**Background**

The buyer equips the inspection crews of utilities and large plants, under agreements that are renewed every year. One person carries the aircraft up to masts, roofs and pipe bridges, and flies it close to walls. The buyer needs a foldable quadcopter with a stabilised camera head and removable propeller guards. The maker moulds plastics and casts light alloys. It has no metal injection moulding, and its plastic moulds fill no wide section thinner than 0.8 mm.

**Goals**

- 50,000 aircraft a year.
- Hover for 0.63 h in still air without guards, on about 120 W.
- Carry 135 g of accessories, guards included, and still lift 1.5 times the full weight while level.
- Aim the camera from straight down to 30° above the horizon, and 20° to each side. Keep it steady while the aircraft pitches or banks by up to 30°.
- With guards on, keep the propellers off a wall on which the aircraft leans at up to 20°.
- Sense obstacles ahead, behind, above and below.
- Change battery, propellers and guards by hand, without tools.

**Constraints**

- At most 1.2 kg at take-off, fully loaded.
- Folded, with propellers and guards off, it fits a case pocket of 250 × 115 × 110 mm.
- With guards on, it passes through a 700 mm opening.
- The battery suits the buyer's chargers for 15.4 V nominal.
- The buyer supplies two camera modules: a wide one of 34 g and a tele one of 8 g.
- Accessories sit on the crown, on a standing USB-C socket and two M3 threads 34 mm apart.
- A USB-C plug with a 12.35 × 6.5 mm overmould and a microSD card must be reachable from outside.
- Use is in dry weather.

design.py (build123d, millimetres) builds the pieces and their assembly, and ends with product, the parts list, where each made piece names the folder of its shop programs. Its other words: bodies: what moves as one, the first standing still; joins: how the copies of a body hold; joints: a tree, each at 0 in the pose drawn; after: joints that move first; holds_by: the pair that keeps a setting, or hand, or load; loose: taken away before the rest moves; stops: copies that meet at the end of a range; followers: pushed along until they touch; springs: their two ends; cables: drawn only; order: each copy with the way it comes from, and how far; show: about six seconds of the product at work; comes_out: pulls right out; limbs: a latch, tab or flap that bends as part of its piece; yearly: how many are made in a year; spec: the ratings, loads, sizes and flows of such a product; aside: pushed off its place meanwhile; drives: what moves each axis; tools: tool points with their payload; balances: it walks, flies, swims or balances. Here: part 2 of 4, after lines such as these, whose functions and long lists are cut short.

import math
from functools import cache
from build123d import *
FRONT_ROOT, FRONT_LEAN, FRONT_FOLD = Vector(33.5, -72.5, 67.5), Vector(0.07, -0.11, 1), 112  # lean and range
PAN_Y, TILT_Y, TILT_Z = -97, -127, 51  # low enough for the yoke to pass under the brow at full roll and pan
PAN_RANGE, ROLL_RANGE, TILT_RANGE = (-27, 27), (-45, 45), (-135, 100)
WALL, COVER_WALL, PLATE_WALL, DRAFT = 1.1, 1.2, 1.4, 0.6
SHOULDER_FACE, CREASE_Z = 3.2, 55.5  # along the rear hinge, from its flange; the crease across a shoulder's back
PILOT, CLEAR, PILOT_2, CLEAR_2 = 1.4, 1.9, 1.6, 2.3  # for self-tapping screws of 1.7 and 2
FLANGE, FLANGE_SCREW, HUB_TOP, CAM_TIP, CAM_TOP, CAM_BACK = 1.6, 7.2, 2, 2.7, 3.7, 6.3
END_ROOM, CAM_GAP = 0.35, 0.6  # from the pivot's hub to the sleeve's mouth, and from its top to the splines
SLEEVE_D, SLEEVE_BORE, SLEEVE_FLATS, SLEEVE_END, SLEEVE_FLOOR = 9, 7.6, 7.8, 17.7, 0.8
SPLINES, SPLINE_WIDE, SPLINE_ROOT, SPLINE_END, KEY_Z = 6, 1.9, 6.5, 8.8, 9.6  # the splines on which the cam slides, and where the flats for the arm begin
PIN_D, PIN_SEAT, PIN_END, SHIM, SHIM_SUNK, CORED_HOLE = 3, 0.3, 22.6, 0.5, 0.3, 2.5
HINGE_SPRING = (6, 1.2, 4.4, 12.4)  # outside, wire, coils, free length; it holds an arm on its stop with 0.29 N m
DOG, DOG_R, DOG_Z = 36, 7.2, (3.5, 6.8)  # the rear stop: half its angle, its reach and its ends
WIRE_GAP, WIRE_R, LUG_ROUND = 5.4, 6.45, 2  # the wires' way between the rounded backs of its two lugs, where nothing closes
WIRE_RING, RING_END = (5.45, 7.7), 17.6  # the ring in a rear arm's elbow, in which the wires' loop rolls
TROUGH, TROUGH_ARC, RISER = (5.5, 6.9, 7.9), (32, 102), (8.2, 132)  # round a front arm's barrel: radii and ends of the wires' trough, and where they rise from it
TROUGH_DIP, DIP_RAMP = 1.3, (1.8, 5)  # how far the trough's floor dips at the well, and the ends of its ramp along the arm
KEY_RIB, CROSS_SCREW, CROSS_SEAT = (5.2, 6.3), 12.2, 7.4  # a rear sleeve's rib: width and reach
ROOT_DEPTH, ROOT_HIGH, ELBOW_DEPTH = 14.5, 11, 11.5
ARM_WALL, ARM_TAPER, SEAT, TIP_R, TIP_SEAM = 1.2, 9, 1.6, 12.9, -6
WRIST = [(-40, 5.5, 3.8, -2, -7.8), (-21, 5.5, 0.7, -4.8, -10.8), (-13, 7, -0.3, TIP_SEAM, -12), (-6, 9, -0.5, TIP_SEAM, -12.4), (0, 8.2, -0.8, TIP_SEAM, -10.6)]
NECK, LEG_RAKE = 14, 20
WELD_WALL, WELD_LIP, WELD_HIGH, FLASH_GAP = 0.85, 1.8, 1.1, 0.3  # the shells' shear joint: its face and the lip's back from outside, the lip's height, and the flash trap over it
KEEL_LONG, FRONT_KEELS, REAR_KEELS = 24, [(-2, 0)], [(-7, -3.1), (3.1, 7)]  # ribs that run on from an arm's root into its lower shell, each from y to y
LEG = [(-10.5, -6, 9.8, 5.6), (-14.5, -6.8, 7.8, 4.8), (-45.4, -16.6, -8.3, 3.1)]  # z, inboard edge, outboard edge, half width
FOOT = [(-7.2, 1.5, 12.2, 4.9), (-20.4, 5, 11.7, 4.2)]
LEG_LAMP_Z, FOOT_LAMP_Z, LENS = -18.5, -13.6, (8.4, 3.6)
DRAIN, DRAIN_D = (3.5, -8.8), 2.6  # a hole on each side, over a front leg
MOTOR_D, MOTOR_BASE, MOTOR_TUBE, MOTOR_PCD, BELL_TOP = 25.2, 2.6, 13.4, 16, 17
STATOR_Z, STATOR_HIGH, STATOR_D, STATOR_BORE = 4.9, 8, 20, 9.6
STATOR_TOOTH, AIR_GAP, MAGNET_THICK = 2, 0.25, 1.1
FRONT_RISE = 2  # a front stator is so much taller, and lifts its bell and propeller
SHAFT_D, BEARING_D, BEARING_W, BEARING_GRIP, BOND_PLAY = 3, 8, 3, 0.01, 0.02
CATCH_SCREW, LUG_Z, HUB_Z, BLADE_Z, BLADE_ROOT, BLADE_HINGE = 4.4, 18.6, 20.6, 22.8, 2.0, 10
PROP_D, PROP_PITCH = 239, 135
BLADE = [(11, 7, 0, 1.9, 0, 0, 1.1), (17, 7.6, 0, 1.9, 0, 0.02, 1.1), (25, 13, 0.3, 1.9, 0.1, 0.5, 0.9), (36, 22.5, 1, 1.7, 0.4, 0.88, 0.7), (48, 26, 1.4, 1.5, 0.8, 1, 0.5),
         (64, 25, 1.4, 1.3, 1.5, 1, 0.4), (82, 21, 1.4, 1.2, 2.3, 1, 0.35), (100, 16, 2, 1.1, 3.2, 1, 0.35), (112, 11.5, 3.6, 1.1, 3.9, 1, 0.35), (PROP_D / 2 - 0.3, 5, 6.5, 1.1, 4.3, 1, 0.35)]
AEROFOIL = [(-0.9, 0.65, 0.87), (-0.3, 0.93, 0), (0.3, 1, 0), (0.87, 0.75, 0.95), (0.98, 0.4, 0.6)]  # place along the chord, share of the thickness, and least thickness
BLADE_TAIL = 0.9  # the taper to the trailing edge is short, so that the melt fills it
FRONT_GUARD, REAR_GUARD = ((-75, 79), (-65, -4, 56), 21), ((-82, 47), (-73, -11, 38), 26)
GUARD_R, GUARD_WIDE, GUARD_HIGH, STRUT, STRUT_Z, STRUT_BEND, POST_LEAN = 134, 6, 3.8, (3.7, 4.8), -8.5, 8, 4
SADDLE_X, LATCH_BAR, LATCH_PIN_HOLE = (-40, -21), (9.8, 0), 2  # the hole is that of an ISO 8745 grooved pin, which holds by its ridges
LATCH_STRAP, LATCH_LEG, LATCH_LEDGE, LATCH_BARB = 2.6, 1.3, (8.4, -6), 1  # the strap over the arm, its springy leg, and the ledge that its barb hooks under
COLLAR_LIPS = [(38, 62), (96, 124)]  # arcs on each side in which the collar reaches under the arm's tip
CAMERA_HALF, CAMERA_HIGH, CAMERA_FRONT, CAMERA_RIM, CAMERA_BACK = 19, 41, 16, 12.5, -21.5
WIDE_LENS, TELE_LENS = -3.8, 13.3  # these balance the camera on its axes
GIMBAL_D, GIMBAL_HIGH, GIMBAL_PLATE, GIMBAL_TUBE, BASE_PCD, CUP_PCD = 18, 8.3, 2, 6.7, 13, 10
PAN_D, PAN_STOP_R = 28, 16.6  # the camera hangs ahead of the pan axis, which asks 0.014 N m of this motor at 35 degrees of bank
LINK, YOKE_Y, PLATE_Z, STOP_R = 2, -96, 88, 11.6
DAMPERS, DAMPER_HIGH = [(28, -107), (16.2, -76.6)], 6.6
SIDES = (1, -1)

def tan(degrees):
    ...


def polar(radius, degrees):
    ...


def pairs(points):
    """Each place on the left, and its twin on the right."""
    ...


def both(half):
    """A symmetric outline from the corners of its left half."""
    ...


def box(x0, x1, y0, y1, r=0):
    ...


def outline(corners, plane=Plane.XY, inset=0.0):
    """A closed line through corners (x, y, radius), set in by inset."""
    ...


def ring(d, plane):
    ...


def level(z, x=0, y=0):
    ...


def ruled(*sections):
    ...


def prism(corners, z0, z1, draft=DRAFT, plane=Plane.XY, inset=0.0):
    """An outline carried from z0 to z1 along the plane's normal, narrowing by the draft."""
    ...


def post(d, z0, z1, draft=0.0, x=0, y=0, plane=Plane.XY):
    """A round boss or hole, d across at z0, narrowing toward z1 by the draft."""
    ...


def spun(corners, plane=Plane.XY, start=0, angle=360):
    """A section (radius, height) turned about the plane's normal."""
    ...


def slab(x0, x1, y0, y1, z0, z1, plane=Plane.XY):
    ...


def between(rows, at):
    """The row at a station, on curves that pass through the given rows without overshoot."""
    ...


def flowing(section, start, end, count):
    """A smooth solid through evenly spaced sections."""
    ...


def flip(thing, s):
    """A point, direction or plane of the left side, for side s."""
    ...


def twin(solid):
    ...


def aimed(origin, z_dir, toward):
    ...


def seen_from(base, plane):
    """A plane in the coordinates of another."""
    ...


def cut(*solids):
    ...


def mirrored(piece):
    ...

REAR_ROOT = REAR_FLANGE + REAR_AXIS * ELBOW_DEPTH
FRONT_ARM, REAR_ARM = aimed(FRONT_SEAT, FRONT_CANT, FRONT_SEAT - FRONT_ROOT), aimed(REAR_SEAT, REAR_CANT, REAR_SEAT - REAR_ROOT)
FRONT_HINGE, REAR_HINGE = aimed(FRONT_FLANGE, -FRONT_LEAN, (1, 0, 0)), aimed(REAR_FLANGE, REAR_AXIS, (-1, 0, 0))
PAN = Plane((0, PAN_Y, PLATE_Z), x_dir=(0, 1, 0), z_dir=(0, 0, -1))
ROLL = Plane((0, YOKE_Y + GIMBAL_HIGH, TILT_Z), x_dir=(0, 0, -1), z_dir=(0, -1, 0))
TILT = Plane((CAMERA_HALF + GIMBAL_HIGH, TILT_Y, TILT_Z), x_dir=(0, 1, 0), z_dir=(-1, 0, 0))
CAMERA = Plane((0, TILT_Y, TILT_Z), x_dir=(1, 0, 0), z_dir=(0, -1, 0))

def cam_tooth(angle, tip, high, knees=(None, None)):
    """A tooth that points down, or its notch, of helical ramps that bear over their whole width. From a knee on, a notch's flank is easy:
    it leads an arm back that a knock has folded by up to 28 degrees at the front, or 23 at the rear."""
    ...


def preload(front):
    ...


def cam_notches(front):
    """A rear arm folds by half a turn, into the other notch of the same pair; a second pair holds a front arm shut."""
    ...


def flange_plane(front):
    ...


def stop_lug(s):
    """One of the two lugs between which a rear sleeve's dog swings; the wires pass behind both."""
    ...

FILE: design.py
@cache
def pivot_blank(front):
    """Flange, hub and fixed cam of a hinge. The flange lies askew, square to the frame."""
    pad, cam = flange_plane(front), SLEEVE_BORE - 0.2
    flat = lambda x, y: tuple(pad.from_local_coords((x, y, -FLANGE / 2)))[:2]
    long, side = FLANGE_SCREW + 2.1, 4.7 if front else 5
    plate = slab(-15, 15, -15, 15, -FLANGE, 0, pad)
    with BuildPart() as part:
        lozenge = [(-long, -2.2, 1.9), (-4.3, -side, 1), (4.3, -side, 1), (long, -2.2, 1.9), (long, 2.2, 1.9), (4.3, side, 1), (-4.3, side, 1), (-long, 2.2, 1.9)]
        add(prism([(*flat(x, y), r) for x, y, r in lozenge], -8, 8, 0) & plate)
        above = slab(-15, 15, -15, 15, -FLANGE, 15, pad)
        add([post(SLEEVE_D, HUB_TOP, -5) & above, post(cam, HUB_TOP, CAM_TOP)])
        for s in () if front else SIDES:
            lug = stop_lug(s)
            back = prism([(s * (WIRE_GAP / 2 - 0.01), -9), (s * 9, -9), (s * 9, DOG_Z[1]), (s * (WIRE_GAP / 2 - 0.01), DOG_Z[1], LUG_ROUND)], -9, 0, 0, Plane.YZ)
            add([prism(lug, DOG_Z[1] + 1, -8, 0) & back & above, prism([(-1.5, s * WIRE_GAP / 2), *lug[:4]], HUB_TOP, -8, 0) & above])
        for notch in cam_notches(front):
            cut(notch)
        cut(post(CORED_HOLE, -5, 8), post(4.9, PIN_SEAT, -5, -1))
        cut(*(post(4.1, 0, 12, -0.5, s * FLANGE_SCREW, 0, pad) for s in SIDES if not front))  # ways for the screws' heads past the lugs
    return part.part


def pivot(front):
    with BuildPart() as part:
        add(pivot_blank(front))
        cut(post(PIN_D, -5, 8), *(post(CLEAR_2, 0.5, -FLANGE - 0.5, 0, s * FLANGE_SCREW, 0, flange_plane(front)) for s in SIDES))
    return part.part


@cache
def make_front_pivot_left():
    return pivot(True)


def make_front_pivot_right():
    return mirrored(make_front_pivot_left())


def make_rear_pivot():
    return pivot(False)


def keyed(d, flats, z0, key, z1, plane=Plane.XY):
    """A drafted round from z0 to z1, with two flats from key on."""
    return post(d, z0, z1, 0.52, plane=plane).cut(*(prism(box(-d, d, *sorted((s * flats / 2, s * d))), key, z1 + 1, -0.52, plane) for s in SIDES))


ROOT_TOP, SLEEVE_MOUTH, SPLINE_START = ROOT_DEPTH - ROOT_HIGH / 2, HUB_TOP + END_ROOM, CAM_TOP + CAM_GAP


def splines(wide, z0, z1, draft):
    """Straight-sided, so that they share the torque and don't spread the sleeve."""
    return [prism(box(2.5, 5, -wide / 2, wide / 2), z0, z1, draft, Plane.XY.rotated((0, 0, 360 / SPLINES * k))) for k in range(SPLINES)]


def sleeve_bore():
    mouth = post(SLEEVE_BORE, SLEEVE_MOUTH - 0.05, SPLINE_END, 0.52)
    ways = post(SLEEVE_D, 0, SPLINE_START).fuse(*splines(SPLINE_WIDE, SPLINE_START, SPLINE_END + 1, 0.52))
    return (mouth & ways) + post(SPLINE_ROOT, SPLINE_START, SLEEVE_END - SLEEVE_FLOOR, 0.52)


def make_hinge_sleeve():
    with BuildPart() as sleeve:
        add(keyed(SLEEVE_D, SLEEVE_FLATS, SLEEVE_MOUTH, KEY_Z, SLEEVE_END))
        cut(sleeve_bore(), post(PIN_D + 0.1, 0, PIN_END))
    return sleeve.part


def key_rib(end, play=0.0, plane=Plane.XY):
    wide, reach = KEY_RIB
    return prism(box(-wide / 2 - play, wide / 2 + play, 2, reach + play, 0.5), DOG_Z[1], end, 0.52, plane)


def rear_sleeve_blank():
    """A sleeve with the dog that stops the fold, and a rib that keys the arm and takes its screw."""
    (low, high), inner = DOG_Z, SLEEVE_D / 2 - 0.3
    with BuildPart() as sleeve:
        add([make_hinge_sleeve(), key_rib(SLEEVE_END), spun([(inner, low), (DOG_R, low), (DOG_R - 0.04, high), (inner, high)], start=90 - DOG, angle=2 * DOG)])
        cut(sleeve_bore())
    return sleeve.part


SLEEVE_SCREW = Plane((0, CROSS_SEAT, CROSS_SCREW), x_dir=(1, 0, 0), z_dir=(0, 1, 0))


def make_rear_sleeve():
    with BuildPart() as sleeve:
        add(rear_sleeve_blank())
        cut(post(2, 0, -CROSS_SEAT + 2, plane=SLEEVE_SCREW))
    return sleeve.part


def hinge_cam(bore):
    """Slides on the sleeve's splines; its two teeth drop into the pivot's notches."""
    face, hub = SPLINE_START, SPLINE_ROOT - 0.2
    with BuildPart() as cam:
        add([post(hub, face, CAM_BACK), *splines(SPLINE_WIDE - 0.14, face, CAM_BACK, 0)])
        add([cam_tooth(a, CAM_TIP, face - CAM_TIP) & post(hub, 0, 10) for a in (0, 180)])
        add(post(SLEEVE_BORE - 0.2, 0, 10), mode=Mode.INTERSECT)
        cut(post(bore, 0, 10))
    return cam.part


def make_hinge_cam():
    return hinge_cam(PIN_D + 0.1)


def pin_profile(d):
    return [(0, PIN_SEAT - 1), (2.1, PIN_SEAT - 1), (2.3, PIN_SEAT - 0.8), (2.3, PIN_SEAT), (d / 2, PIN_SEAT), (d / 2, PIN_END - 0.3), (d / 2 - 0.3, PIN_END), (0, PIN_END)]


PIN_FIT, PIN_GROOVE = PIN_D + 0.02, SLEEVE_END + SHIM - 0.05


def make_hinge_pin():
    return grooved(pin_profile(PIN_FIT), PIN_GROOVE)


def tube(outside, bore, length, z=0):
    with BuildPart() as part:
        with BuildSketch(Plane.XY.offset(z)):
            Circle(outside / 2)
            Circle(bore / 2, mode=Mode.SUBTRACT)
        extrude(amount=length)
    return part.part


def coil(spring, length):
    return tube(spring[0], spring[0] - 2 * spring[1], length)


def make_hinge_spring():
    return coil(HINGE_SPRING, SLEEVE_END - SLEEVE_FLOOR - CAM_BACK)


# ---- Arms

def beam_rows(front):
    root = (FRONT_ARM.to_local_coords(FRONT_ROOT) if front else REAR_ARM.to_local_coords(REAR_ROOT))
    x, z = root.X, root.Z
    if front:
        return [(x + 3, 5.5, z + 4.7, z, z - 4.7), (x + 9, 5.5, z + 4.5, z - 0.5, z - 5.2), (x + 17, 5.5, z + 3.2, z - 2.2, z - 7.4), (x + 31, 5.6, z + 0.4, z - 5.2, z - 13.2), *WRIST]
    return [(x + 1, 5.4, z + 7.2, z, z - 7.2), (x + NECK, 6.2, z + 7.4, z, z - 8.4), (x + 40, 6, z + 3.2, z - 3.2, z - 11), *WRIST]


def beam(rows, up, inset=0.0):
    """The half of an arm above (1) or below (-1) its seam; with an inset, the room in it."""
    def section(x, half, top, seam, under):
        edge = top if up > 0 else under
        return outline(both([(half + 2 * inset * tan(ARM_TAPER), seam - up * 2 * inset), (half - abs(edge - seam) * tan(ARM_TAPER), edge, 2.2 if up > 0 else 2.8)]), Plane.YZ.offset(x), inset)
    return ruled(*(section(*row) for row in rows))


def row_at(rows, x):
    a, b = next((a, b) for a, b in zip(rows, rows[1:]) if a[0] <= x <= b[0])
    return tuple(u + (v - u) * (x - a[0]) / (b[0] - a[0]) for u, v in zip(a, b))


def arm_room(front, inset=ARM_WALL):
    """The wire channel of an upper arm, and the room under its motor seat."""
    rows = beam_rows(front)
    x, half, top, seam, under = row_at(rows, rows[1][0] + 0.3)
    channel = beam([(x, half, seam + 3, seam, under), row_at(rows, x + 2.5), *rows[2:]], 1, inset)
    return channel + post(2 * (TIP_R - inset + tan(ARM_TAPER)), TIP_SEAM - 1, -SEAT * inset / ARM_WALL, ARM_TAPER)


def motor_screws():
    return [polar(MOTOR_PCD / 2, a) for a in (0, 120, 240)]


def keels(front):
    """Ribs that carry an arm's bending past the butt of its lower shell, and guide that shell on."""
    rows, pull = beam_rows(front), -seen_from(FRONT_ARM, FRONT_HINGE).z_dir if front else Vector(0, 0, 1)
    x, _, top, seam, under = rows[1]
    roof = row_at(rows, x + KEEL_LONG)[2] - ARM_WALL
    side = [(x - 1, top), (x - 1, under), (x + KEEL_LONG / 3, under), (x + KEEL_LONG, roof), (x + KEEL_LONG, top)]
    room = (beam(rows, 1, ARM_WALL / 2) & beam(rows, 1)) + (beam(rows, -1, ARM_WALL + 0.15) & beam(rows, -1))
    blade = lambda y0, y1: ruled(*(outline(box(x - 2, x + 30, y0 + (z - seam) * pull.Y / pull.Z, y1 + (z - seam) * pull.Y / pull.Z), level(z), (top - z) * tan(DRAFT)) for z in (top, under - 3)))
    return [blade(*y) & prism(side, -9, 9, 0, Plane.XZ) & room for y in (FRONT_KEELS if front else REAR_KEELS)]


def weld_band(front, inset, low, high, taper, lean=0.0):
    """All that lies further than inset inside an arm, from low to high over its seam."""
    rise = lambda z: inset + z * tan(taper)
    flanks = ruled(*(outline(both([(half - rise(z), seam + z) for z in (low, high)]), Plane.YZ.offset(x)) for x, half, _, seam, _ in beam_rows(front)[1:]))
    return flanks + ruled(*(ring(2 * (TIP_R - rise(z) - lean * WELD_HIGH), level(TIP_SEAM + z, lean * z)) for z in (low, high)))


def weld_runs(front):
    """The stretches of the seam that have a shear joint: the flanks, on a rear arm from the keels on, and the tip. Their ends lean with the leg."""
    rows, lean = beam_rows(front), tan(LEG_RAKE * front)
    start = row_at(rows, rows[1][0] + (3 if front else KEEL_LONG))
    end = lambda x, seam, way: [(x + lean * z - way * z * tan(1), seam + z) for z in (-30, 30)[::way]]
    return [prism([*end(*a, -1), *end(*b, 1)], -20, 20, 0, Plane.XZ) for a, b in (((start[0], start[3]), (-13.5, TIP_SEAM)), ((-4, TIP_SEAM), (20, TIP_SEAM)))]


def arm_shell(front, stock=0.0):
    """The upper half of an arm with its motor seat, and the step of the shear joint. Holes in the seat run along the mould's pull."""
    pull = -seen_from(FRONT_ARM, FRONT_HINGE).z_dir if front else Vector(0, 0, 1)
    shell = (beam(beam_rows(front), 1) + post(2 * TIP_R, TIP_SEAM, 0, ARM_TAPER)) - arm_room(front)
    step = weld_band(front, WELD_WALL + stock, -0.5, WELD_HIGH + FLASH_GAP, ARM_TAPER) & slab(beam_rows(front)[1][0] + (2 if front else KEEL_LONG - 1), 20, -20, 20, -30, 40)
    holes = [(p, CLEAR_2 + 0.15) for p in motor_screws()] + [((0, 0), 7.6), ((-MOTOR_PCD / 2, 0), 3.6)]
    return shell.cut(step, *(post(d, -1.6, 1.6, plane=Plane((*p, -SEAT / 2), z_dir=pull)) for p, d in holes))


def sleeve_plane(front, s=1):
    """The sleeve stands a little short of the cam's groove, so that the spring draws the arm against its stop."""
    return Plane(flip(FRONT_HINGE if front else REAR_HINGE, s).location * Rot(0, 0, -s * preload(front)))


def socket(plane, end):
    return keyed(SLEEVE_D + 0.07, SLEEVE_FLATS + 0.06, SLEEVE_MOUTH, KEY_Z, end, plane)


def barrel_plane():
    """A front arm's hinge in the arm's frame, with x along the arm and z down; the rear side is -y."""
    hinge = seen_from(FRONT_ARM, FRONT_HINGE)
    return aimed(hinge.origin, hinge.z_dir, (1, 0, 0))


def round_barrel(corners, first, last):
    """A section turned about a front arm's hinge, between two angles from the arm round its rear side."""
    return spun(corners, barrel_plane(), -last, last - first)


def wire_trough():
    """Leads the wires from a front arm's channel round its barrel, to the side that never leaves the body. Its floor dips at the well, where the wires pass under the arm's top."""
    (inner, outer, reach), (first, last), plane, low = TROUGH, TROUGH_ARC, barrel_plane(), ROOT_DEPTH + TROUGH_DIP
    trough = round_barrel([(inner - 0.06, ROOT_TOP - 1), (outer + 0.06, ROOT_TOP - 1), (outer, ROOT_DEPTH), (outer - 0.5, low), (inner + 0.01, low)], first, last + 15)
    under_floor = [(-reach, ROOT_DEPTH), (DIP_RAMP[0], ROOT_DEPTH), (DIP_RAMP[1], low), (DIP_RAMP[1], low + 1), (-reach, low + 1)]
    return trough - prism(under_floor, 0, reach, 0, Plane(plane.origin, x_dir=plane.x_dir, z_dir=-plane.y_dir))


WELL_Z = (ROOT_TOP + ROOT_HIGH + 2, ROOT_TOP + 1.8)


def well_flare():
    """The well's side leans where the trough meets it, since the mould's halves shut there."""
    return prism(box(3, 12, -4.4, -0.8), *WELL_Z, 4, barrel_plane())


def wire_way(front):
    """Where the wires leave an arm's channel: a well beside a front arm's barrel, or through a rear arm's neck."""
    rows = beam_rows(front)
    if front:
        plane = barrel_plane()
        well = prism(box(3, 12, -3.7, -0.8), *WELL_Z, DRAFT, plane) + (well_flare() & post(2 * TROUGH[1] + 0.3, *WELL_Z, DRAFT, plane=plane))
        return well - post(2 * TROUGH[0] + 0.2, ROOT_TOP, PIN_END, DRAFT, plane=plane)
    axis, x, z = seen_from(REAR_ARM, REAR_HINGE).z_dir, rows[0][0] - 1, rows[0][3]
    start = lambda y: (x + 6.1 / abs(axis.Y) + y * axis.X / axis.Y, y)
    return prism([start(-3), (x + NECK + 3.5, -3), (x + NECK + 3.5, 3), start(3)], z - 10, z + 4, 1)


def arm_bore(front):
    """The socket for the hinge's sleeve, and the hole for its pin."""
    hinge = seen_from(FRONT_ARM if front else REAR_ARM, sleeve_plane(front))
    bore = socket(hinge, SLEEVE_END + 1.4) + post(PIN_D + 0.15, KEY_Z, PIN_END + 1, plane=hinge)
    return bore if front else bore + key_rib(SLEEVE_END + 0.05, 0.04, hinge)


def front_arm(stock=0.0):
    rows, hinge, outer = beam_rows(True), seen_from(FRONT_ARM, sleeve_plane(True)), TROUGH[2]
    low = ROOT_TOP + ROOT_HIGH
    with BuildPart() as arm:
        add([arm_shell(True, stock), beam(rows[:2], -1), spun([(0, ROOT_TOP), (5.85, ROOT_TOP), (6.7, ROOT_DEPTH), (5.85, low), (4.6, low), (4.4, low + SHIM_SUNK), (0, low + SHIM_SUNK)], hinge)])
        add(round_barrel([(5, ROOT_TOP + 0.4), (outer - 0.08, ROOT_TOP + 0.4), (outer, ROOT_DEPTH), (outer - 0.1, ROOT_DEPTH + 1, 0.6), (5, ROOT_DEPTH + 3)], *TROUGH_ARC))
        x, _, _, seam, under = rows[1]
        cut(arm_bore(True), wire_way(True), wire_trough(), prism([(x + 0.01, seam), (x + 1, seam - 0.5), (x + 1, under - 1), (x - 0.45, under - 1)], -7, 7, 0, Plane.XZ))
        cut(post(7.1, low, low + 1, -1, plane=hinge))  # keeps the thrust shim
        add(keels(True))
    return arm.part


@cache
def make_front_arm_left():
    return front_arm()


def make_front_arm_right():
    return mirrored(make_front_arm_left())


ELBOW_FACE = SHOULDER_FACE + 0.5


def cross_screw():
    """Where the screw that locks the left rear arm on its sleeve bears, in the arm's frame."""
    return Plane(seen_from(REAR_ARM, sleeve_plane(False)).location * SLEEVE_SCREW.location)


def elbow_room():
    """The ring round the sleeve in which the wires' loop rolls, with the block round the keyway left standing. No stop closes in it."""
    hinge, (inner, outer), mouth = seen_from(REAR_ARM, sleeve_plane(False)), WIRE_RING, DOG_Z[1] + 0.2
    room = spun([(0, ELBOW_FACE - 1), (outer, ELBOW_FACE - 1), (outer - 0.15, RING_END, 0.8), (inner + 0.1, RING_END, 0.5), (inner, mouth), (0, mouth)], hinge)
    return room - prism(box(-KEY_RIB[0] / 2 - 1.7, KEY_RIB[0] / 2 + 1.7, 3, 9), mouth + 0.05, RING_END + 1, -0.55, hinge)


def rear_arm(stock=0.0):
    rows, hinge, screw = beam_rows(False), seen_from(REAR_ARM, REAR_HINGE), cross_screw()
    with BuildPart() as arm:
        add([arm_shell(False, stock), beam(rows[:2], -1), spun([(0, ELBOW_FACE), (9, ELBOW_FACE), (8.65, RING_END + 1.4, 4), (4.5, PIN_END, 3), (0, PIN_END)], Plane(hinge.location * Rot(0, 0, -90)))])
        add(keels(False))
        cut(elbow_room(), arm_bore(False), wire_way(False))
        well = Plane(screw.origin, z_dir=(0, 0, -1))
        cut(post(4.4, -0.5, 4, -1, plane=well) & slab(-5, 5, -5, 5, 0, 5, screw), post(CLEAR_2, 1, -2, plane=well))
    return arm.part


@cache
def make_rear_arm_left():
    return rear_arm()


def make_rear_arm_right():
    return mirrored(make_rear_arm_left())


def limb(rows, inset=0.0, top=None):
    """A leg or foot through rows of z, inboard edge, outboard edge and half width; with an inset, the room in it."""
    if inset:
        a, b = rows[0], rows[1]
        lifted = tuple(u + (u - v) * (top - a[0]) / (a[0] - b[0]) for u, v in zip(a, b))
        rows = [lifted, *rows[1:-1], row_at(rows[::-1], rows[-1][0] + inset)]
    return ruled(*(outline(box(x0, x1, -half, half, min(half - 0.6, 3)), level(z), inset) for z, x0, x1, half in rows))


def lamp_plane(front):
    """The outer face of an arm light, looking outboard, with x up the leg."""
    rows, z, rake = (LEG, LEG_LAMP_Z, LEG_RAKE) if front else (FOOT, FOOT_LAMP_Z, 0)
    return Plane((row_at(rows[::-1], z)[2], 0, z), x_dir=(math.sin(math.radians(rake)), 0, math.cos(math.radians(rake))), z_dir=(math.cos(math.radians(rake)), 0, -math.sin(math.radians(rake))))


def lamp_window(front, reach):
    return prism(box(-LENS[0] / 2, LENS[0] / 2, -LENS[1] / 2, LENS[1] / 2, 1.7), -2.6, reach, 0, lamp_plane(front))


def drains(front, reach=14):
    return [post(DRAIN_D, -s * 8, -s * reach, 0, *DRAIN, Plane.XZ) for s in SIDES if front]


def bowl(inset=0.0):
    """The lower shell's tip, under the motor."""
    return spun([(0, TIP_SEAM + inset), (TIP_R - 0.62 * inset, TIP_SEAM + inset), (10.3 - 0.8 * inset, -11.2 + 0.65 * inset, 3), (1, -12.9 + inset), (0, -12.9 + inset)], start=180)


def lower_form(front, inset=0.0):
    """The lower shell's skin, or the room in it."""
    rows = beam_rows(front)
    start = rows[1][0] + 0.2
    channel = beam([row_at(rows, start - bool(inset) * 0.1), *rows[2:]], -1, inset)
    return channel.fuse(bowl(inset), limb(LEG if front else FOOT, inset, -9 if front else -6.6))


def weld_lip(front, stock=0.0):
    """The lip of the shear joint, with the rib that carries it down into the wall."""
    lip = weld_band(front, WELD_WALL - stock, -0.2, WELD_HIGH, ARM_TAPER)
    rib = lower_form(front, ARM_WALL * 0.8) & weld_band(front, 0, -9, 0, 0)
    back = weld_band(front, WELD_LIP, -10, 3, -1, tan(LEG_RAKE * front))
    return [(piece - back) & run for piece in (lip, rib) for run in weld_runs(front)]


def lower_shell(front, stock=0.0):
    with BuildPart() as shell:
        add(lower_form(front) - lower_form(front, ARM_WALL))
        add(weld_lip(front, stock))
        cut(lamp_window(front, 2), *drains(front))
    return shell.part


def make_front_leg():
    return lower_shell(True)


def make_rear_foot():
    return lower_shell(False)


LENS_BACK = -2.9


def make_light_lens():
    pill = box(-LENS[0] / 2 + 0.06, LENS[0] / 2 - 0.06, -LENS[1] / 2 + 0.06, LENS[1] / 2 - 0.06, 1.65)
    with BuildPart() as lens:
        add(ruled(outline(pill, level(-1.7)), outline(pill, level(0.4)), outline(pill, level(1.0), 0.7)))
        add([prism(box(s * 3.3 - 0.55, s * 3.3 + 0.55, -0.6, 0.6), -1.7, LENS_BACK, 0) for s in SIDES])
    return lens.part


def antenna_plane(front):
    """An antenna lies on the inner side of a front leg, or on the floor of a rear arm."""
    if front:
        a, b = (Vector((r[1] + r[2]) / 2, r[3] - ARM_WALL, r[0]) for r in LEG[1:])
        return Plane(a + (b - a) * 0.5, x_dir=b - a, z_dir=Vector(1, 0, 0).cross(a - b))
    a, b = (Vector(r[0], 0, r[4] + ARM_WALL) for r in beam_rows(False)[2:4])
    return Plane(a + (b - a) * 0.4, x_dir=b - a, z_dir=(b - a).cross(Vector(0, 1, 0)))


# ---- Rotor motors

def turned(*points):
    with BuildPart() as part:
        with BuildSketch(Plane.XZ):
            Polygon(*points, align=None)
        revolve(axis=Axis.Z)
    return part.part


BELL_UNDER, BELL_RIM, RING_BORE, SHAFT_ENDS, CLIP_Z, VENT_R, VENT_W, VENT_ARC, BELL_VENTS = 14.7, 15.8, 24, (-1.7, 24.8), -0.9, 9.4, 3, 32, 6


def bearing_holder(rim_d, plate, collar, stator_z, tube_d, top, seat_d, seats, play=-BEARING_GRIP):
    """Outside and bore of a motor's base, each from the tube's end down: a plate, a step for the stator, and two bearing seats, the first with the given play."""
    rim, tube_r, near, seat, land = rim_d / 2, tube_d / 2 - 0.02, (seat_d + play) / 2, (seat_d - BEARING_GRIP) / 2, seat_d / 2 - 0.4
    outside = [(tube_r - 0.2, top), (tube_r, top - 0.2), (tube_r, stator_z), (collar, stator_z), (collar, plate), (rim, plate), (rim, 0.3), (rim - 0.3, 0)]
    return outside, [(near + 0.2, top), (near, top - 0.2), (near, seats[1]), (land, seats[1]), (land, seats[0]), (seat, seats[0]), (seat, 0.3), (seat + 0.3, 0)]


BASE_OUTSIDE, BASE_BORE = bearing_holder(MOTOR_D - 0.4, MOTOR_BASE, 5.6, STATOR_Z, STATOR_BORE, MOTOR_TUBE, BEARING_D, (BEARING_W, MOTOR_TUBE - BEARING_W), BOND_PLAY)
BASE_VENTS, BASE_VENT_D = [polar(MOTOR_PCD / 2 + 0.4, a) for a in (60, 180, 300)], 3.6
BELL_OUTSIDE = [(2.1, MOTOR_TUBE), (2.1, BELL_UNDER), (RING_BORE / 2 - 0.3, BELL_UNDER), (RING_BORE / 2 - 0.02, BELL_UNDER + 0.3), (RING_BORE / 2 - 0.02, BELL_RIM),
                (MOTOR_D / 2, BELL_RIM), (MOTOR_D / 2, BELL_TOP - 0.4), (MOTOR_D / 2 - 0.4, BELL_TOP)]
SHAFT_SEAT, SHAFT_JOURNAL, SHAFT_STEP = SHAFT_D + 0.005, SHAFT_D - 0.005, (8.5, 9.5)  # m5 in the upper bearing, and g6 in the lower one, which slides under its wave washer
SHAFT_FIT, CLIP_GROOVE = SHAFT_D - 0.02, (2.3, 0.65)  # groove for a DIN 6799 clip


def motor_base(rise=0):
    """With a rise, all that lies over the stator's step is lifted by it."""
    outside, bore = ([(r, z + rise * (z > STATOR_Z)) for r, z in line] for line in (BASE_OUTSIDE, BASE_BORE))
    with BuildPart() as base:
        add(turned(*outside, *bore[::-1]))
        cut(*(post(2, -1, 4, 0, *p) for p in motor_screws()), *(post(BASE_VENT_D, -1, 4, 0, *p) for p in BASE_VENTS))
    return base.part


def make_motor_base():
    return motor_base()


def make_front_motor_base():
    return motor_base(FRONT_RISE)


def make_motor_bell():
    with BuildPart() as bell:
        add(turned((SHAFT_FIT / 2, MOTOR_TUBE), *BELL_OUTSIDE, (SHAFT_D / 2 + 0.3, BELL_TOP), (SHAFT_FIT / 2, BELL_TOP - 0.3)))
        with BuildSketch(Plane.XY.offset(MOTOR_TUBE)):
            for k in range(BELL_VENTS):
                SlotArc(Edge.make_circle(VENT_R, start_angle=360 / BELL_VENTS * k - VENT_ARC / 2, end_angle=360 / BELL_VENTS * k + VENT_ARC / 2), VENT_W)
            with Locations((CATCH_SCREW, 0), (-CATCH_SCREW, 0)):
                Circle(0.8)
        extrude(amount=5, mode=Mode.SUBTRACT)
    return bell.part


def grooved(profile, groove_z):
    """A pin from its profile, with the groove for its clip."""
    with BuildPart() as pin:
        add(turned(*profile))
        cut(tube(8, *CLIP_GROOVE, groove_z))
    return pin.part


def shaft_profile(journal, seat, rise=0):
    low, high, r, s = SHAFT_ENDS[0] - rise, SHAFT_ENDS[1], journal / 2, seat / 2
    step = [(r, SHAFT_STEP[0]), (s, SHAFT_STEP[1])] * (s > r)
    return [(0, low), (r - 0.2, low), (r, low + 0.2), *step, (s, high - 0.4), (s - 0.4, high), (0, high)]


def make_motor_shaft():
    return grooved(shaft_profile(SHAFT_JOURNAL, SHAFT_SEAT), CLIP_Z)


def make_front_motor_shaft():
    return grooved(shaft_profile(SHAFT_JOURNAL, SHAFT_SEAT, FRONT_RISE), CLIP_Z - FRONT_RISE)


def stator(d, bore, z, high, slots, wide, overhang):
    """A bought stack of insulated 0.2 mm laminations, with teeth so wide, and the windings that fill its slots."""
    with BuildPart() as part:
        add(tube(bore + 0.1 * d, bore, high, z))
        shoe, pitch, inner, outer = d / 2, 360 / slots, bore / 2 + 0.06 * d, d / 2 - 0.045 * d
        tooth = prism([polar(shoe, -0.4 * pitch), polar(shoe, 0), polar(shoe, 0.4 * pitch), polar(outer, 0.4 * pitch), (outer, wide / 2), (bore / 2 + 0.02 * d, wide / 2),
                       (bore / 2 + 0.02 * d, -wide / 2), (outer, -wide / 2), polar(outer, -0.4 * pitch)], z, z + high, 0)
        winding = ruled(*(outline(box(-r * tan(0.46 * pitch), r * tan(0.46 * pitch), z - overhang, z + high + overhang, 0.9 * overhang), Plane.YZ.offset(r)) for r in (inner, outer - 0.3)))
        with PolarLocations(0, slots):
            add(tooth + winding)
    return part.part


def magnet_ring(d, bore, z0, z1, magnets, gap_d, poles):
    """A bought steel sleeve with its N35SH magnets bonded in."""
    with BuildPart() as part:
        add(tube(d, bore, z1 - z0, z0))
        with PolarLocations(0, poles):
            add(spun(box(gap_d / 2, bore / 2 + 0.1, *magnets), angle=300 / poles))
    return part.part


def rotor_magnets(rise=0):
    """The sleeve is thick behind the magnets, where it carries their flux. Its ends are bored out, and the upper one takes the bell's rim. With a rise, it reaches so much further down from the bell."""
    foot, low, high, gap_d = MOTOR_BASE - rise, STATOR_Z - 0.3 - rise, STATOR_Z + STATOR_HIGH + 0.3, STATOR_D + 2 * AIR_GAP
    with BuildPart() as part:
        add(magnet_ring(MOTOR_D, gap_d + 2 * MAGNET_THICK, foot + 0.8, BELL_RIM, (low, high), gap_d, 14))
        cut(post(RING_BORE, foot, low), post(RING_BORE, high, BELL_TOP))
    return part.part


def bearing_rings(d, width, bore=SHAFT_D, land=4.1):
    """Inner and outer ring of a ball bearing."""
    r, shield = d / 2, land / 2 + 0.05
    return tube(land, bore, width), turned((shield, 0.2), (r - 0.55, 0.2), (r - 0.55, 0), (r, 0), (r, width), (r - 0.55, width), (r - 0.55, width - 0.2), (shield, width - 0.2))


# ---- Propellers, drawn for a rotor that turns anticlockwise seen from above

CATCH_R, LUG_R, HOOK, PROP_SPRING = 6.5, 8, (-26, 26), (5, 0.5, 2.5, 6.4)
PEG, WARD, CATCH_TURN = (63, 83), (22, 58), 62  # angles of the hub's pegs, and of the catch's wards on which a hub of the other hand lands


@cache
def make_catch_ccw():
    """Two lugs under which the hub's hooks turn, each with an end stop that drives and a lip that locks."""
    top = LUG_Z + 1.2
    with BuildPart() as catch:
        add(post(2 * CATCH_R, BELL_TOP, BELL_TOP + 1.1))
        for a in (90, 270):
            add([spun(box(CATCH_R - 1.1, CATCH_R, BELL_TOP + 0.5, top), start=a + HOOK[0] - 12, angle=HOOK[1] - HOOK[0] + 20), spun(box(CATCH_R - 0.5, LUG_R, LUG_Z, top), start=a + HOOK[0] - 12, angle=HOOK[1] - HOOK[0] + 20),
                 spun(box(CATCH_R - 0.5, LUG_R, BELL_TOP, LUG_Z + 0.2), start=a + HOOK[0] - 12, angle=11.6), spun(box(CATCH_R - 0.5, LUG_R, LUG_Z - 0.35, LUG_Z + 0.2), start=a + HOOK[1] + 0.6, angle=7.4)])
        add([spun(box(3.3, CATCH_R - 1, BELL_TOP + 0.5, top), start=a + WARD[0], angle=WARD[1] - WARD[0]) for a in (0, 180)])
        cut(*(post(3.5, BELL_TOP + 1.1, 30, 0, s * CATCH_SCREW) for s in SIDES), *(post(1.8, 10, 30, 0, s * CATCH_SCREW) for s in SIDES))
        cut(post(PROP_SPRING[0] + 0.3, BELL_TOP + 0.6, 30), post(PROP_SPRING[0] - 0.08, 10, 30))  # grips the spring's end coil
    return catch.part


def make_catch_cw():
    return mirrored(make_catch_ccw())


def make_propeller_spring():
    return coil(PROP_SPRING, HUB_Z - BELL_TOP)


HUB_OUTLINE = [(-14.2, -3.9, 3.8), (0, -5.6, 6), (14.2, -3.9, 3.8), (14.2, 3.9, 3.8), (0, 5.6, 6), (-14.2, 3.9, 3.8)]
BLADE_LOW, BLADE_TOP, HUB_BOSS = BLADE_Z - BLADE_ROOT / 2 - 0.1, BLADE_Z + BLADE_ROOT / 2 + 0.1, 5.2


def hook_window(angle):
    """Lets the mould form the top of a hook."""
    return spun(box(CATCH_R, LUG_R + 0.25, LUG_Z, BLADE_Z), start=angle + HOOK[0] - 2, angle=HOOK[1] - HOOK[0] + 4)


@cache
def make_hub_ccw():
    with BuildPart() as hub:
        add([prism(HUB_OUTLINE, HUB_Z, BLADE_LOW, 0), post(19, HUB_Z, BLADE_LOW), post(6, BLADE_LOW, BLADE_TOP), post(HUB_BOSS, BLADE_TOP, BLADE_TOP + 1)])
        add([post(4.2, BLADE_LOW, BLADE_TOP, 0, s * BLADE_HINGE) for s in SIDES])
        for a in (90, 270):
            cut(hook_window(a))
            add(spun([(CATCH_R + 0.25, LUG_Z - 0.9), (9.4, LUG_Z - 0.9), (9.5, HUB_Z + 0.2), (LUG_R + 0.25, HUB_Z + 0.2), (LUG_R + 0.2, LUG_Z), (CATCH_R + 0.25, LUG_Z)], start=a + HOOK[0], angle=HOOK[1] - HOOK[0]))
        add([spun(box(3.3, CATCH_R - 1.3, LUG_Z + 0.3, HUB_Z + 0.2), start=a + PEG[0], angle=PEG[1] - PEG[0]) for a in (0, 180)])
        cut(post(SHAFT_D + 0.06, 10, 30), *(post(2.1, 10, 30, 0, s * BLADE_HINGE) for s in SIDES))
    return hub.part


def make_hub_cw():
    return mirrored(make_hub_ccw())


def make_hub_cap():
    with BuildPart() as cap:
        add(prism(HUB_OUTLINE, BLADE_TOP, BLADE_TOP + 1, 10))
        cut(post(HUB_BOSS + 0.15, 10, 30), *(post(2.1, 10, 30, 0, s * BLADE_HINGE) for s in SIDES))
    return cap.part


def blade_line(r):
    """At a radius: a point of the mean line, from the leading (1) to the trailing edge (-1), and the thickness."""
    _, chord, sweep, thick, rise, share, _ = between(BLADE, r)
    slope = share * PROP_PITCH / (2 * math.pi * r)
    return lambda u, lift=0: Vector(r - BLADE_HINGE, u * chord / 2 - sweep, rise + u * chord / 2 * slope + 0.035 * share * chord * (1 - u * u) + lift), thick


def blade_section(r):
    """An aerofoil with a round nose, and a tail that is finest on the outer third, where the drag arises."""
    (point, thick), (_, chord, *_, edge) = blade_line(r), between(BLADE, r)
    places = [min(2 * BLADE_TAIL / chord - 1, -0.8), *(u for u, *_ in AEROFOIL[1:])]
    upper, lower = ([point(u, s * max(share * thick, least) / 2) for u, (_, share, least) in zip(places, AEROFOIL)] for s in SIDES)
    steps, tail = [math.sqrt(1 - u) for u, *_ in AEROFOIL], [lower[0], point(-1, -edge / 2), point(-1, edge / 2), upper[0]]
    skin = Edge.make_spline([*upper, point(1), *lower[::-1]], parameters=[*(-t for t in steps), 0, *steps[::-1]])
    return Wire([skin, *(Edge.make_line(a, b) for a, b in zip(tail, tail[1:]))])


@cache
def make_blade_ccw():
    with BuildPart() as blade:
        add([flowing(blade_section, BLADE[0][0], BLADE[-1][0], 22), post(8.4, -BLADE_ROOT / 2, BLADE_ROOT / 2)])
        cut(post(4.4, -2, 2))
    return blade.part


def make_blade_cw():
    return mirrored(make_blade_ccw())


# ---- Guards

def strut_path(height):
    """A strut's middle line in radius and height: out under the blades, round a bend, and up to the arc."""
    top = Vector(GUARD_R - GUARD_WIDE / 2 - 0.2, 0, height + 0.8)
    corner = Vector(top.X - (top.Z - STRUT_Z) * tan(POST_LEAN), 0, STRUT_Z)
    up, reach = (top - corner).normalized(), STRUT_BEND * tan(45 - POST_LEAN / 2)
    centre = corner + Vector(-reach, 0, STRUT_BEND)
    return Vector(14, 0, STRUT_Z), corner - Vector(reach, 0, 0), centre + (corner - centre).normalized() * STRUT_BEND, corner + up * reach, top


def guard_seat():
    """The room in a guard for the arm's tip and wrist; its flanks are relieved where the arm's shells are gated."""
    x0, x1 = SADDLE_X
    relief = post(2 * TIP_R + 1.1, -13, 1, -DRAFT) & prism(box(-2.5, 7, -20, 20), -14, 2, -DRAFT)
    return post(2 * TIP_R + 0.3, -13, 1, -DRAFT), relief, prism([(x1, -5.5), (-6, -9.3), (-6, 9.3), (x1, 5.5)], -13, 1, -DRAFT), prism(box(x0 - 1, x1 + 1, -5.48, 5.48), row_at(WRIST, x1)[4], 1, -DRAFT)


# the saddle seen from the side, end by end; both lean, for the mould's halves to shut on
SADDLE_IN, SADDLE_OUT = [(SADDLE_X[0] + 0.05, -12.4), (SADDLE_X[0] - 0.7, 0)], [(SADDLE_X[1] - 0.1, 0), (SADDLE_X[1] + 0.4, STRUT_Z), (SADDLE_X[1] + 0.35, -12.4)]


def guard(ends, struts, height):
    a, b, c, d, e = strut_path(height)
    oval = Face(Wire([Edge.make_ellipse(STRUT[1] / 2, STRUT[0] / 2, Plane(a, x_dir=(0, 0, 1), z_dir=(1, 0, 0)))]))
    strut = Solid.sweep(oval, Wire([Edge.make_line(a, b), Edge.make_three_point_arc(b, c, d), Edge.make_line(d, e)]))
    gusset = ruled(*(outline(box(e.X - 3, e.X + out, -half, half), level(z)) for out, half, z in ((0.6, 1.3, height - 7.5), (2.4, 7.5, height + 0.2))))
    gusset -= spun([(0, d.Z), (d.X, d.Z), (e.X, e.Z), (0, e.Z)], start=180)
    x0, x1 = SADDLE_X
    with BuildPart() as part:
        add(spun([(GUARD_R - GUARD_WIDE / 2, height), (GUARD_R - GUARD_WIDE / 2 + 0.2, height - GUARD_HIGH / 2, 1), (GUARD_R + GUARD_WIDE / 2 - 0.2, height - GUARD_HIGH / 2, 1.4), (GUARD_R + GUARD_WIDE / 2, height),
                  (GUARD_R + GUARD_WIDE / 2 - 0.2, height + GUARD_HIGH / 2, 1.4), (GUARD_R - GUARD_WIDE / 2 + 0.2, height + GUARD_HIGH / 2, 1)], start=ends[0], angle=ends[1] - ends[0]))
        add([Rot(0, 0, angle) * piece for angle in struts for piece in (strut, gusset)])
        # collar round the arm's tip, and saddle under the arm
        cheeks = [(x1 - 0.5, -6.8), (-8, -11), (-8, 11), (x1 - 0.5, 6.8)]
        add([spun([(0, -11.4), (14.8, -11.4), (14.95, STRUT_Z), (14.8, -1.5), (0, -1.5)], start=180), prism(cheeks, STRUT_Z, -1.5, 1), prism(cheeks, STRUT_Z, -11.4, 1)])
        add(prism(box(x0 - 1, x1 + 1, -7.25, 7.25), 0, -12.4) & prism(SADDLE_IN + SADDLE_OUT, -8, 8, 0, Plane.XZ))
        floor = row_at(WRIST, x1)[4]
        cut(*guard_seat())
        lips = [spun(box(10.2, TIP_R + 0.6, -11.4, STRUT_Z), start=min(s * a, s * b), angle=b - a) for a, b in COLLAR_LIPS for s in SIDES]
        add([lip - bowl() for lip in lips])
        add(prism(box(x0 + 0.2, x0 + 1.7, -6, 6), floor - 0.5, row_at(WRIST, x0 + 1.7)[4], 1))
        # lugs for the latch's pin, and the ledge that it hooks under
        y, z = LATCH_BAR
        add(prism(box(x0 + 2, x1 - 2, -LATCH_LEDGE[0], -6.5), 0, LATCH_LEDGE[1]))
        add([prism([(6.6, -2.6), (y + 2.2, -2.2, 2), (y + 2.2, 2.2, 2), (6.6, 2.2)], x, x + 2.2, 0, Plane.YZ) for x in (x0 + 0.3, x1 - 2.5)])
        cut(post(LATCH_PIN_HOLE, x0, x1, 0, y, z, Plane.YZ))
    return part.part


@cache
def make_front_guard_left():
    return guard(*FRONT_GUARD)


def make_front_guard_right():
    return mirrored(make_front_guard_left())


@cache
def make_rear_guard_left():
    return guard(*REAR_GUARD)


def make_rear_guard_right():
    return mirrored(make_rear_guard_left())


LATCH_HALF, LATCH_RIBS = (SADDLE_X[1] - SADDLE_X[0]) / 2 - 2.7, [(-2.4, -1.2), (1.2, 2.4)]
LATCH_UNDER = [row_at(WRIST, sum(SADDLE_X) / 2 + s * LATCH_HALF)[2] - 0.05 for s in (-1, 1)]  # the arm's sloping top at the latch's two ends


@cache
def make_guard_latch_left():
    """Swings on its pin, lies over the arm and hooks under the ledge. Two wedges under it bear on the arm from end to end, and a rib spans the outboard end, where a push down at the rim comes on."""
    (y, z), (top, low), (ledge, hook) = LATCH_BAR, LATCH_UNDER, LATCH_LEDGE
    inner, outer, barb, back = -ledge - 0.15, -ledge - 0.15 - LATCH_LEG, LATCH_BARB - ledge, top + LATCH_STRAP
    section = [(y + 1.9, z + 0.9), (y + 1.9, back, 3), (outer, back, 3), (outer, hook - 2.4), (outer - 1.2, hook - 4.4), (outer - 0.1, hook - 5), (inner, hook - 2.6), (barb, hook - 0.6), (barb, hook + 0.05),
               (inner, hook + 0.05), (inner, top, 0.7), (y - 1, top, 0.5), (y - 1, z + 0.9)]
    wedge = [(-LATCH_HALF, top), (LATCH_HALF, low), (LATCH_HALF, top + 0.5), (-LATCH_HALF, top + 0.5)]
    with BuildPart() as latch:
        add([prism(section, LATCH_HALF, -LATCH_HALF, 0.52, Plane.YZ), post(4.7, LATCH_HALF, -LATCH_HALF, 0.52, y, z, Plane.YZ)])
        add([prism(wedge, -y, y, 0, Plane.XZ) & prism(box(*rib, low - 1, top + 1), LATCH_HALF, -LATCH_HALF, 0.52, Plane.YZ) for rib in LATCH_RIBS])
        add(prism(wedge, -y, 8, 0, Plane.XZ) & prism([(-7, top + 0.4), (-4.5, low - 0.1), (y - 0.4, low - 0.1), (y - 0.4, top + 0.4)], LATCH_HALF - 2, LATCH_HALF + 1, 0, Plane.YZ))
        cut(*(post(2.06, 0, s * 10, -0.52, y, z, Plane.YZ) for s in SIDES))
    return latch.part


def make_guard_latch_right():
    return mirrored(make_guard_latch_left())


# ---- Gimbal

CUP_LIP, CUP_SIDE, CUP_WALL, LINK_BORE = 2.3, 0.8, 1.2, 8
GIMBAL_SHAFT, SHAFT_BORE, SMALL_BEARING, GIMBAL_STATOR = 4, 3.2, (7, 2), (8.3, 2.9, 3.2)  # a stator's bore, underside and height
GIMBAL_IRON, GIMBAL_GAP = {GIMBAL_D: (14, 1.1, 0.45), PAN_D: (23, 2, 0.6)}, 0.2  # for each motor its stator across, a tooth's width and the magnets' thickness; the air gap
BASE_SCREWS, CUP_SCREWS = [polar(BASE_PCD / 2, a) for a in (0, 120, 240)], [polar(CUP_PCD / 2, a) for a in (60, 180, 300)]
JOURNAL, CUP_FIT = GIMBAL_SHAFT - 0.02, GIMBAL_SHAFT - 0.03  # the bearings and the magnet are bonded on the journal
SHAFT_PILOT, PILOT_HOLE = 1.7, GIMBAL_SHAFT + 0.03  # the shaft runs on into the link, and centres the motor on it


def countersunk(plane, x, y, depth=LINK + 1):
    """The hole of an M1.6 countersunk screw whose head lies in the plane, z out of the work."""
    return spun([(0, 1), (1.8, 1), (1.8, 0), (0.9, -0.9), (0.9, -depth), (0, -depth)], Plane(plane.from_local_coords((x, y, 0)), z_dir=plane.z_dir))


CUP_FLOOR, LEAD_HOLE, LEAD_D = GIMBAL_HIGH - CUP_WALL, (-BASE_PCD / 2, 0), 1.8
SHAFT_START, SHAFT_END = 0.2, GIMBAL_HIGH + SHAFT_PILOT
HOLLOW_SHAFT = [(JOURNAL / 2 - 0.15, SHAFT_START), (JOURNAL / 2, SHAFT_START + 0.3), (JOURNAL / 2, GIMBAL_TUBE), (GIMBAL_SHAFT / 2, CUP_FLOOR), (GIMBAL_SHAFT / 2, SHAFT_END - 0.3), (GIMBAL_SHAFT / 2 - 0.15, SHAFT_END)]


def base_profile(d):
    bore, z, _ = GIMBAL_STATOR
    return bearing_holder(d, GIMBAL_PLATE, bore / 2 + 0.4, z, bore, GIMBAL_TUBE, SMALL_BEARING[0], (3.2, GIMBAL_TUBE - SMALL_BEARING[1]))


def cup_profile(d):
    """Outside and inside of a motor's cup, each from its lip."""
    r, bore = d / 2, d / 2 - CUP_SIDE
    return [(r, CUP_LIP), (r, GIMBAL_HIGH - 0.3), (r - 0.3, GIMBAL_HIGH)], [(bore + 0.2, CUP_LIP), (bore, CUP_LIP + 0.2), (bore, CUP_FLOOR)]


def gimbal_base(d):
    outside, bore = base_profile(d)
    with BuildPart() as base:
        add(turned(*outside, *bore[::-1]))
        cut(*(post(1.6, -1, 3, 0, *p) for p in BASE_SCREWS), post(LEAD_D, -1, 3, 0, *LEAD_HOLE))
    return base.part


def gimbal_cup(d):
    outside, inside = cup_profile(d)
    with BuildPart() as cup:
        add(turned(*outside, (CUP_FIT / 2, GIMBAL_HIGH), (CUP_FIT / 2, CUP_FLOOR), *inside[::-1]))
        cut(*(countersunk(Plane((0, 0, CUP_FLOOR), z_dir=(0, 0, -1), x_dir=(1, 0, 0)), *p) for p in CUP_SCREWS))
    return cup.part


def make_gimbal_base():
    return gimbal_base(GIMBAL_D)


def make_gimbal_cup():
    return gimbal_cup(GIMBAL_D)


def make_pan_base():
    return gimbal_base(PAN_D)


def make_pan_cup():
    return gimbal_cup(PAN_D)


def gimbal_stator(d):
    across, tooth, _ = GIMBAL_IRON[d]
    return stator(across, *GIMBAL_STATOR, 12, tooth, 0.5)


def gimbal_magnets(d):
    across, _, thick = GIMBAL_IRON[d]
    bore, low, gap_d = d - 2 * CUP_SIDE, CUP_LIP + 0.3, across + 2 * GIMBAL_GAP
    return magnet_ring(bore - 0.04, gap_d + 2 * thick, low, CUP_FLOOR, (low, sum(GIMBAL_STATOR[1:]) + 0.3), gap_d, 14)


def make_gimbal_shaft():
    return turned(*HOLLOW_SHAFT, (SHAFT_BORE / 2, SHAFT_END), (SHAFT_BORE / 2, SHAFT_START))


def tapped(motor):
    """The three M1.6 holes and the shaft's pilot hole in the link that a motor's cup turns."""
    return [post(1.6, GIMBAL_HIGH - 1, GIMBAL_HIGH + 3, 0, *p, motor) for p in CUP_SCREWS] + [post(PILOT_HOLE, GIMBAL_HIGH - 1, GIMBAL_HIGH + 3, plane=motor)]


def base_holes(motor, thick):
    """The screw holes, the sensor's bore and the lead's way in the link that carries a motor's base."""
    back = Plane(motor.offset(-thick).origin, x_dir=motor.x_dir, z_dir=-motor.z_dir)
    return [countersunk(back, *p) for p in BASE_SCREWS] + [post(LINK_BORE, 0.5, -thick - 1, plane=motor), post(LEAD_D, 0.5, -thick - 1, 0, *LEAD_HOLE, motor)]


def damper_plate_outline():
    (fx, fy), (rx, ry) = DAMPERS
    return both([(fx + 5.4, fy - 6.4, 5), (fx + 5.4, fy + 5.4, 4), (rx + 5.4, PAN_Y + 1, 4), (rx + 5.4, ry + 5.4, 5), (0, ry + 1, 8)])


PAN_SLOT, STOP_SLOT, PAN_HOLE, DAMPER_HOLE = PAN_RANGE[1], 3, LINK_BORE, 5.6


def make_damper_plate():
    with BuildPart() as plate:
        with BuildSketch():
            add(Face(outline(damper_plate_outline())))
            with Locations(*pairs(DAMPERS)):
                Circle(DAMPER_HOLE / 2, mode=Mode.SUBTRACT)
            with Locations((0, PAN_Y)):
                Circle(PAN_HOLE / 2, mode=Mode.SUBTRACT)
                SlotArc(Edge.make_circle(PAN_STOP_R, start_angle=-PAN_SLOT, end_angle=PAN_SLOT), STOP_SLOT, mode=Mode.SUBTRACT)
            with Locations(*(tuple(PAN.from_local_coords(p))[:2] for p in [*BASE_SCREWS, LEAD_HOLE])):
                Circle(0.9, mode=Mode.SUBTRACT)
        extrude(amount=1)
    return plate.part


DAMPER_BORE = 4.6
DAMPER_INSIDE = [(DAMPER_BORE / 2, 0), (DAMPER_BORE / 2, 0.6), (3.5, 1.5, 0.5), (DAMPER_BORE / 2 - 0.1, 2.5), (DAMPER_BORE / 2 - 0.1, 4.4), (3.4, 5.25, 0.4), (1.8, 6), (1.8, DAMPER_HIGH)]


def make_damper():
    """Two thin folds, under and over the plate: the gimbal rings at about 35 Hz, half the rotors' rate in a hover."""
    with BuildPart() as damper:
        add(spun([(3.1, 0), (3.1, 0.4), (4.4, 1.5, 1), (3.4, 2.5), (3.5, 3), (2.8, 3), (2.8, 4), (3.5, 4), (3.4, 4.5), (4.4, 5.3, 0.8), (2.7, DAMPER_HIGH), *DAMPER_INSIDE[::-1]]))
    return damper.part


PAN_ARM_PART = ROLL.origin.Y + LINK / 2


def stop_peg(foot, z0, z1, plane):
    """A hard stop that tapers from a foot, long in x, to a round tip."""
    return ruled(outline(box(-foot / 2, foot / 2, -1.3, 1.3, 1.2), plane.offset(z0)), outline(box(-1.1, 1.1, -1.04, 1.04, 0.95), plane.offset(z1)))


def over_pan_pad(z):
    """All that lies between the sloping underside of the pan arm's pad and a height."""
    top = PLATE_Z - GIMBAL_HIGH
    return prism([(PAN_Y - 12, z), (PAN_Y - 12, top - 1.8), (PAN_ARM_PART, top - 2.5), (PAN_Y + 15, top - 2.3), (PAN_Y + 15, z)], -22, 22, 0, Plane.YZ)


def pan_arm_blank():
    top, front, r, reach = PLATE_Z - GIMBAL_HIGH, ROLL.origin.Y, GIMBAL_D / 2, PAN_STOP_R + 1.5
    with BuildPart() as arm:
        add([post(GIMBAL_D, -front, -front - LINK, 0, 0, TILT_Z, Plane.XZ), slab(-6.8, 6.8, front, front + LINK, TILT_Z, top - 1)])
        pad = [(-r, PAN_Y - r, 8.5), (r, PAN_Y - r, 5), (r, PAN_Y - 2.8, 1), (reach, PAN_Y - 2.8, 1), (reach, PAN_Y + 2.8, 1), (r, PAN_Y + 2.8, 2), (r, front + LINK, 2), (-r, front + LINK, 2)]
        add(prism(pad, top - 3, top, 0) & over_pan_pad(top))
        add(stop_peg(5.2, top - 0.5, PLATE_Z + 1, Plane((PAN_STOP_R, PAN_Y, 0), x_dir=(0, 1, 0))))
    return arm.part


def make_pan_arm():
    with BuildPart() as arm:
        add(pan_arm_blank())
        cut(*tapped(PAN), *base_holes(ROLL, LINK))
    return arm.part


YOKE_BACK, YOKE_SEAT, YOKE_STEP = TILT_Y - YOKE_Y, CAMERA_HALF + GIMBAL_HIGH, -10
YOKE_SHOULDER, YOKE_ELBOW = (20.5, 5), 15  # its arms slant forward from its back by so much, to clear the chin and the cheeks


def fork(stock):
    """The inner side of the yoke's left arm, as cast or as milled."""
    x, tip = YOKE_SEAT, GIMBAL_D / 2 + 1
    seat = [(x - 0.25, tip), (x - 0.7, YOKE_STEP)] if stock else [(x, tip), (x, YOKE_STEP), (x - 0.7, YOKE_STEP)]
    return [*seat, (x - 0.9, YOKE_BACK + YOKE_ELBOW + 0.8, 2), (YOKE_SHOULDER[0] - 1.4, YOKE_BACK + YOKE_SHOULDER[1] + 1.7, 4), (12.8, YOKE_BACK + LINK, 4)]


def yoke_side():
    """The yoke's arms seen from the side: each widens into a disc for its motor."""
    r = GIMBAL_D / 2 + 0.15
    side = [(-4, YOKE_BACK), (4, YOKE_BACK), (4.6, -15), (r, 0), (-r, 0), (-4.6, -15)]
    return prism(side, -35, 35, 0, Plane.YZ) + post(2 * r, -35, 35, plane=Plane((0, 0, 0), x_dir=(0, 0, 1), z_dir=(1, 0, 0)))


def yoke_blank(stock=False):
    """The yoke without its holes, in the camera's frame: z toward the lenses, y up."""
    r, back, x = GIMBAL_D / 2, YOKE_BACK, YOKE_SEAT
    plan = both([(13.4, back, 4), (YOKE_SHOULDER[0], back + YOKE_SHOULDER[1], 6), (x + 1.6, back + YOKE_ELBOW, 4), (x + LINK + 0.1, 0), (x + LINK - 0.15, r + 1), *fork(stock)])
    with BuildPart() as yoke:
        add([prism(plan, -12, 12, 0, Plane.XZ) & yoke_side(), post(GIMBAL_D, back, back + LINK)])
        add(twin(stop_peg(6.6, back + 0.5, back - GIMBAL_HIGH - 1.2, Plane((STOP_R, 0, 0), x_dir=(0, 1, 0)))))
        add(prism(box(CAMERA_HALF + 1, x, -1.1, 1.1), back + 1.5, YOKE_STEP, 1.2) & prism([(0, 0), (YOKE_SHOULDER[0] - 1, back + YOKE_SHOULDER[1] + 0.6), (x + 0.5, back + YOKE_ELBOW + 0.4), (x + 0.5, 0)], -3, 3, 0, Plane.XZ))  # hard stop of the tilt
    return yoke.part


def make_yoke():
    with BuildPart() as yoke:
        add(yoke_blank())
        cut(*tapped(seen_from(CAMERA, ROLL)), *(h for s in SIDES for h in base_holes(seen_from(CAMERA, flip(TILT, s)), LINK - 0.2)))
    return yoke.part


MODULE_Z, TELE_Z, MODULE_EAR = -8.5, -11, 14.2
HEAT_PAD, HEAT_RIBS = (11, 2.4, 0.7), [(-10, MODULE_Z), (-2, MODULE_Z), (13.5, TELE_Z)]  # ribs that take the modules' heat to the housing, each through a gap pad: 8 K at 2.6 W


def camera_form(inset=0.0):
    rows = [(CAMERA_RIM + inset, 18.7, CAMERA_HIGH / 2, 8), (-10 + 0.1 * inset, 18.2, 20, 8), (-17 + 0.5 * inset, 17, 17.3, 8), (CAMERA_BACK + inset, 13, 11, 7)]
    return ruled(*(outline(box(-w + 0.35 * inset, w - 0.35 * inset, -h, h, r), level(z), inset * (1 if z > -20 else 0.5)) for z, w, h, r in rows))


def camera_blank():
    with BuildPart() as housing:
        add([camera_form(), post(GIMBAL_D + 1, -CAMERA_HALF, CAMERA_HALF, plane=Plane.YZ)])
        add(spun(box(GIMBAL_D / 2 + 0.4, STOP_R, 18, CAMERA_HALF + 2.3), Plane((0, 0, 0), x_dir=(0, 0, 1), z_dir=(1, 0, 0)), -70, 105))  # hard stop of the tilt
        cut(camera_form(1.15))
        add([boss & camera_form(0.5) for boss in twin(prism(box(MODULE_EAR - 2, MODULE_EAR + 6, WIDE_LENS - 2, WIDE_LENS + 2, 1.9), MODULE_Z, CAMERA_BACK, -2))])
        long, wide, thick = HEAT_PAD
        add([prism(box(-long / 2, long / 2, y - wide / 2, y + wide / 2, 0.5), z - thick, CAMERA_BACK, -1.5) & camera_form(0.5) for y, z in HEAT_RIBS])
    return housing.part


def make_camera_housing():
    with BuildPart() as housing:
        add(camera_blank())
        cut(*(h for s in SIDES for h in tapped(seen_from(CAMERA, flip(TILT, s)))), *twin(post(1.6, MODULE_Z + 1, MODULE_Z - 4.5, 0, MODULE_EAR, WIDE_LENS)))
    return housing.part


GLASS = box(-15.6, 15.6, -17.6, 17.6, 5.5)


def make_camera_bezel():
    rim = box(-18.7, 18.7, -CAMERA_HIGH / 2, CAMERA_HIGH / 2, 8)
    with BuildPart() as bezel:
        add(ruled(outline(rim, level(CAMERA_RIM)), outline(rim, level(CAMERA_FRONT - 1.2), 0.15), outline(rim, level(CAMERA_FRONT), 1.1)))
        add(prism(box(-17.1, 17.1, -19.28, 19.28, 6.9), CAMERA_RIM, CAMERA_RIM - 1.5, 1.2))
        cut(prism(box(-15.9, 15.9, -18.1, 18.1, 5.7), CAMERA_RIM - 2, CAMERA_FRONT - 1.9, 1), prism(GLASS, CAMERA_FRONT - 0.8, CAMERA_FRONT + 1, 0, inset=-0.08))
        cut(post(20, 0, 20, 0, 0, WIDE_LENS), post(8, 0, 20, 0, 0, TELE_LENS))
    return bezel.part
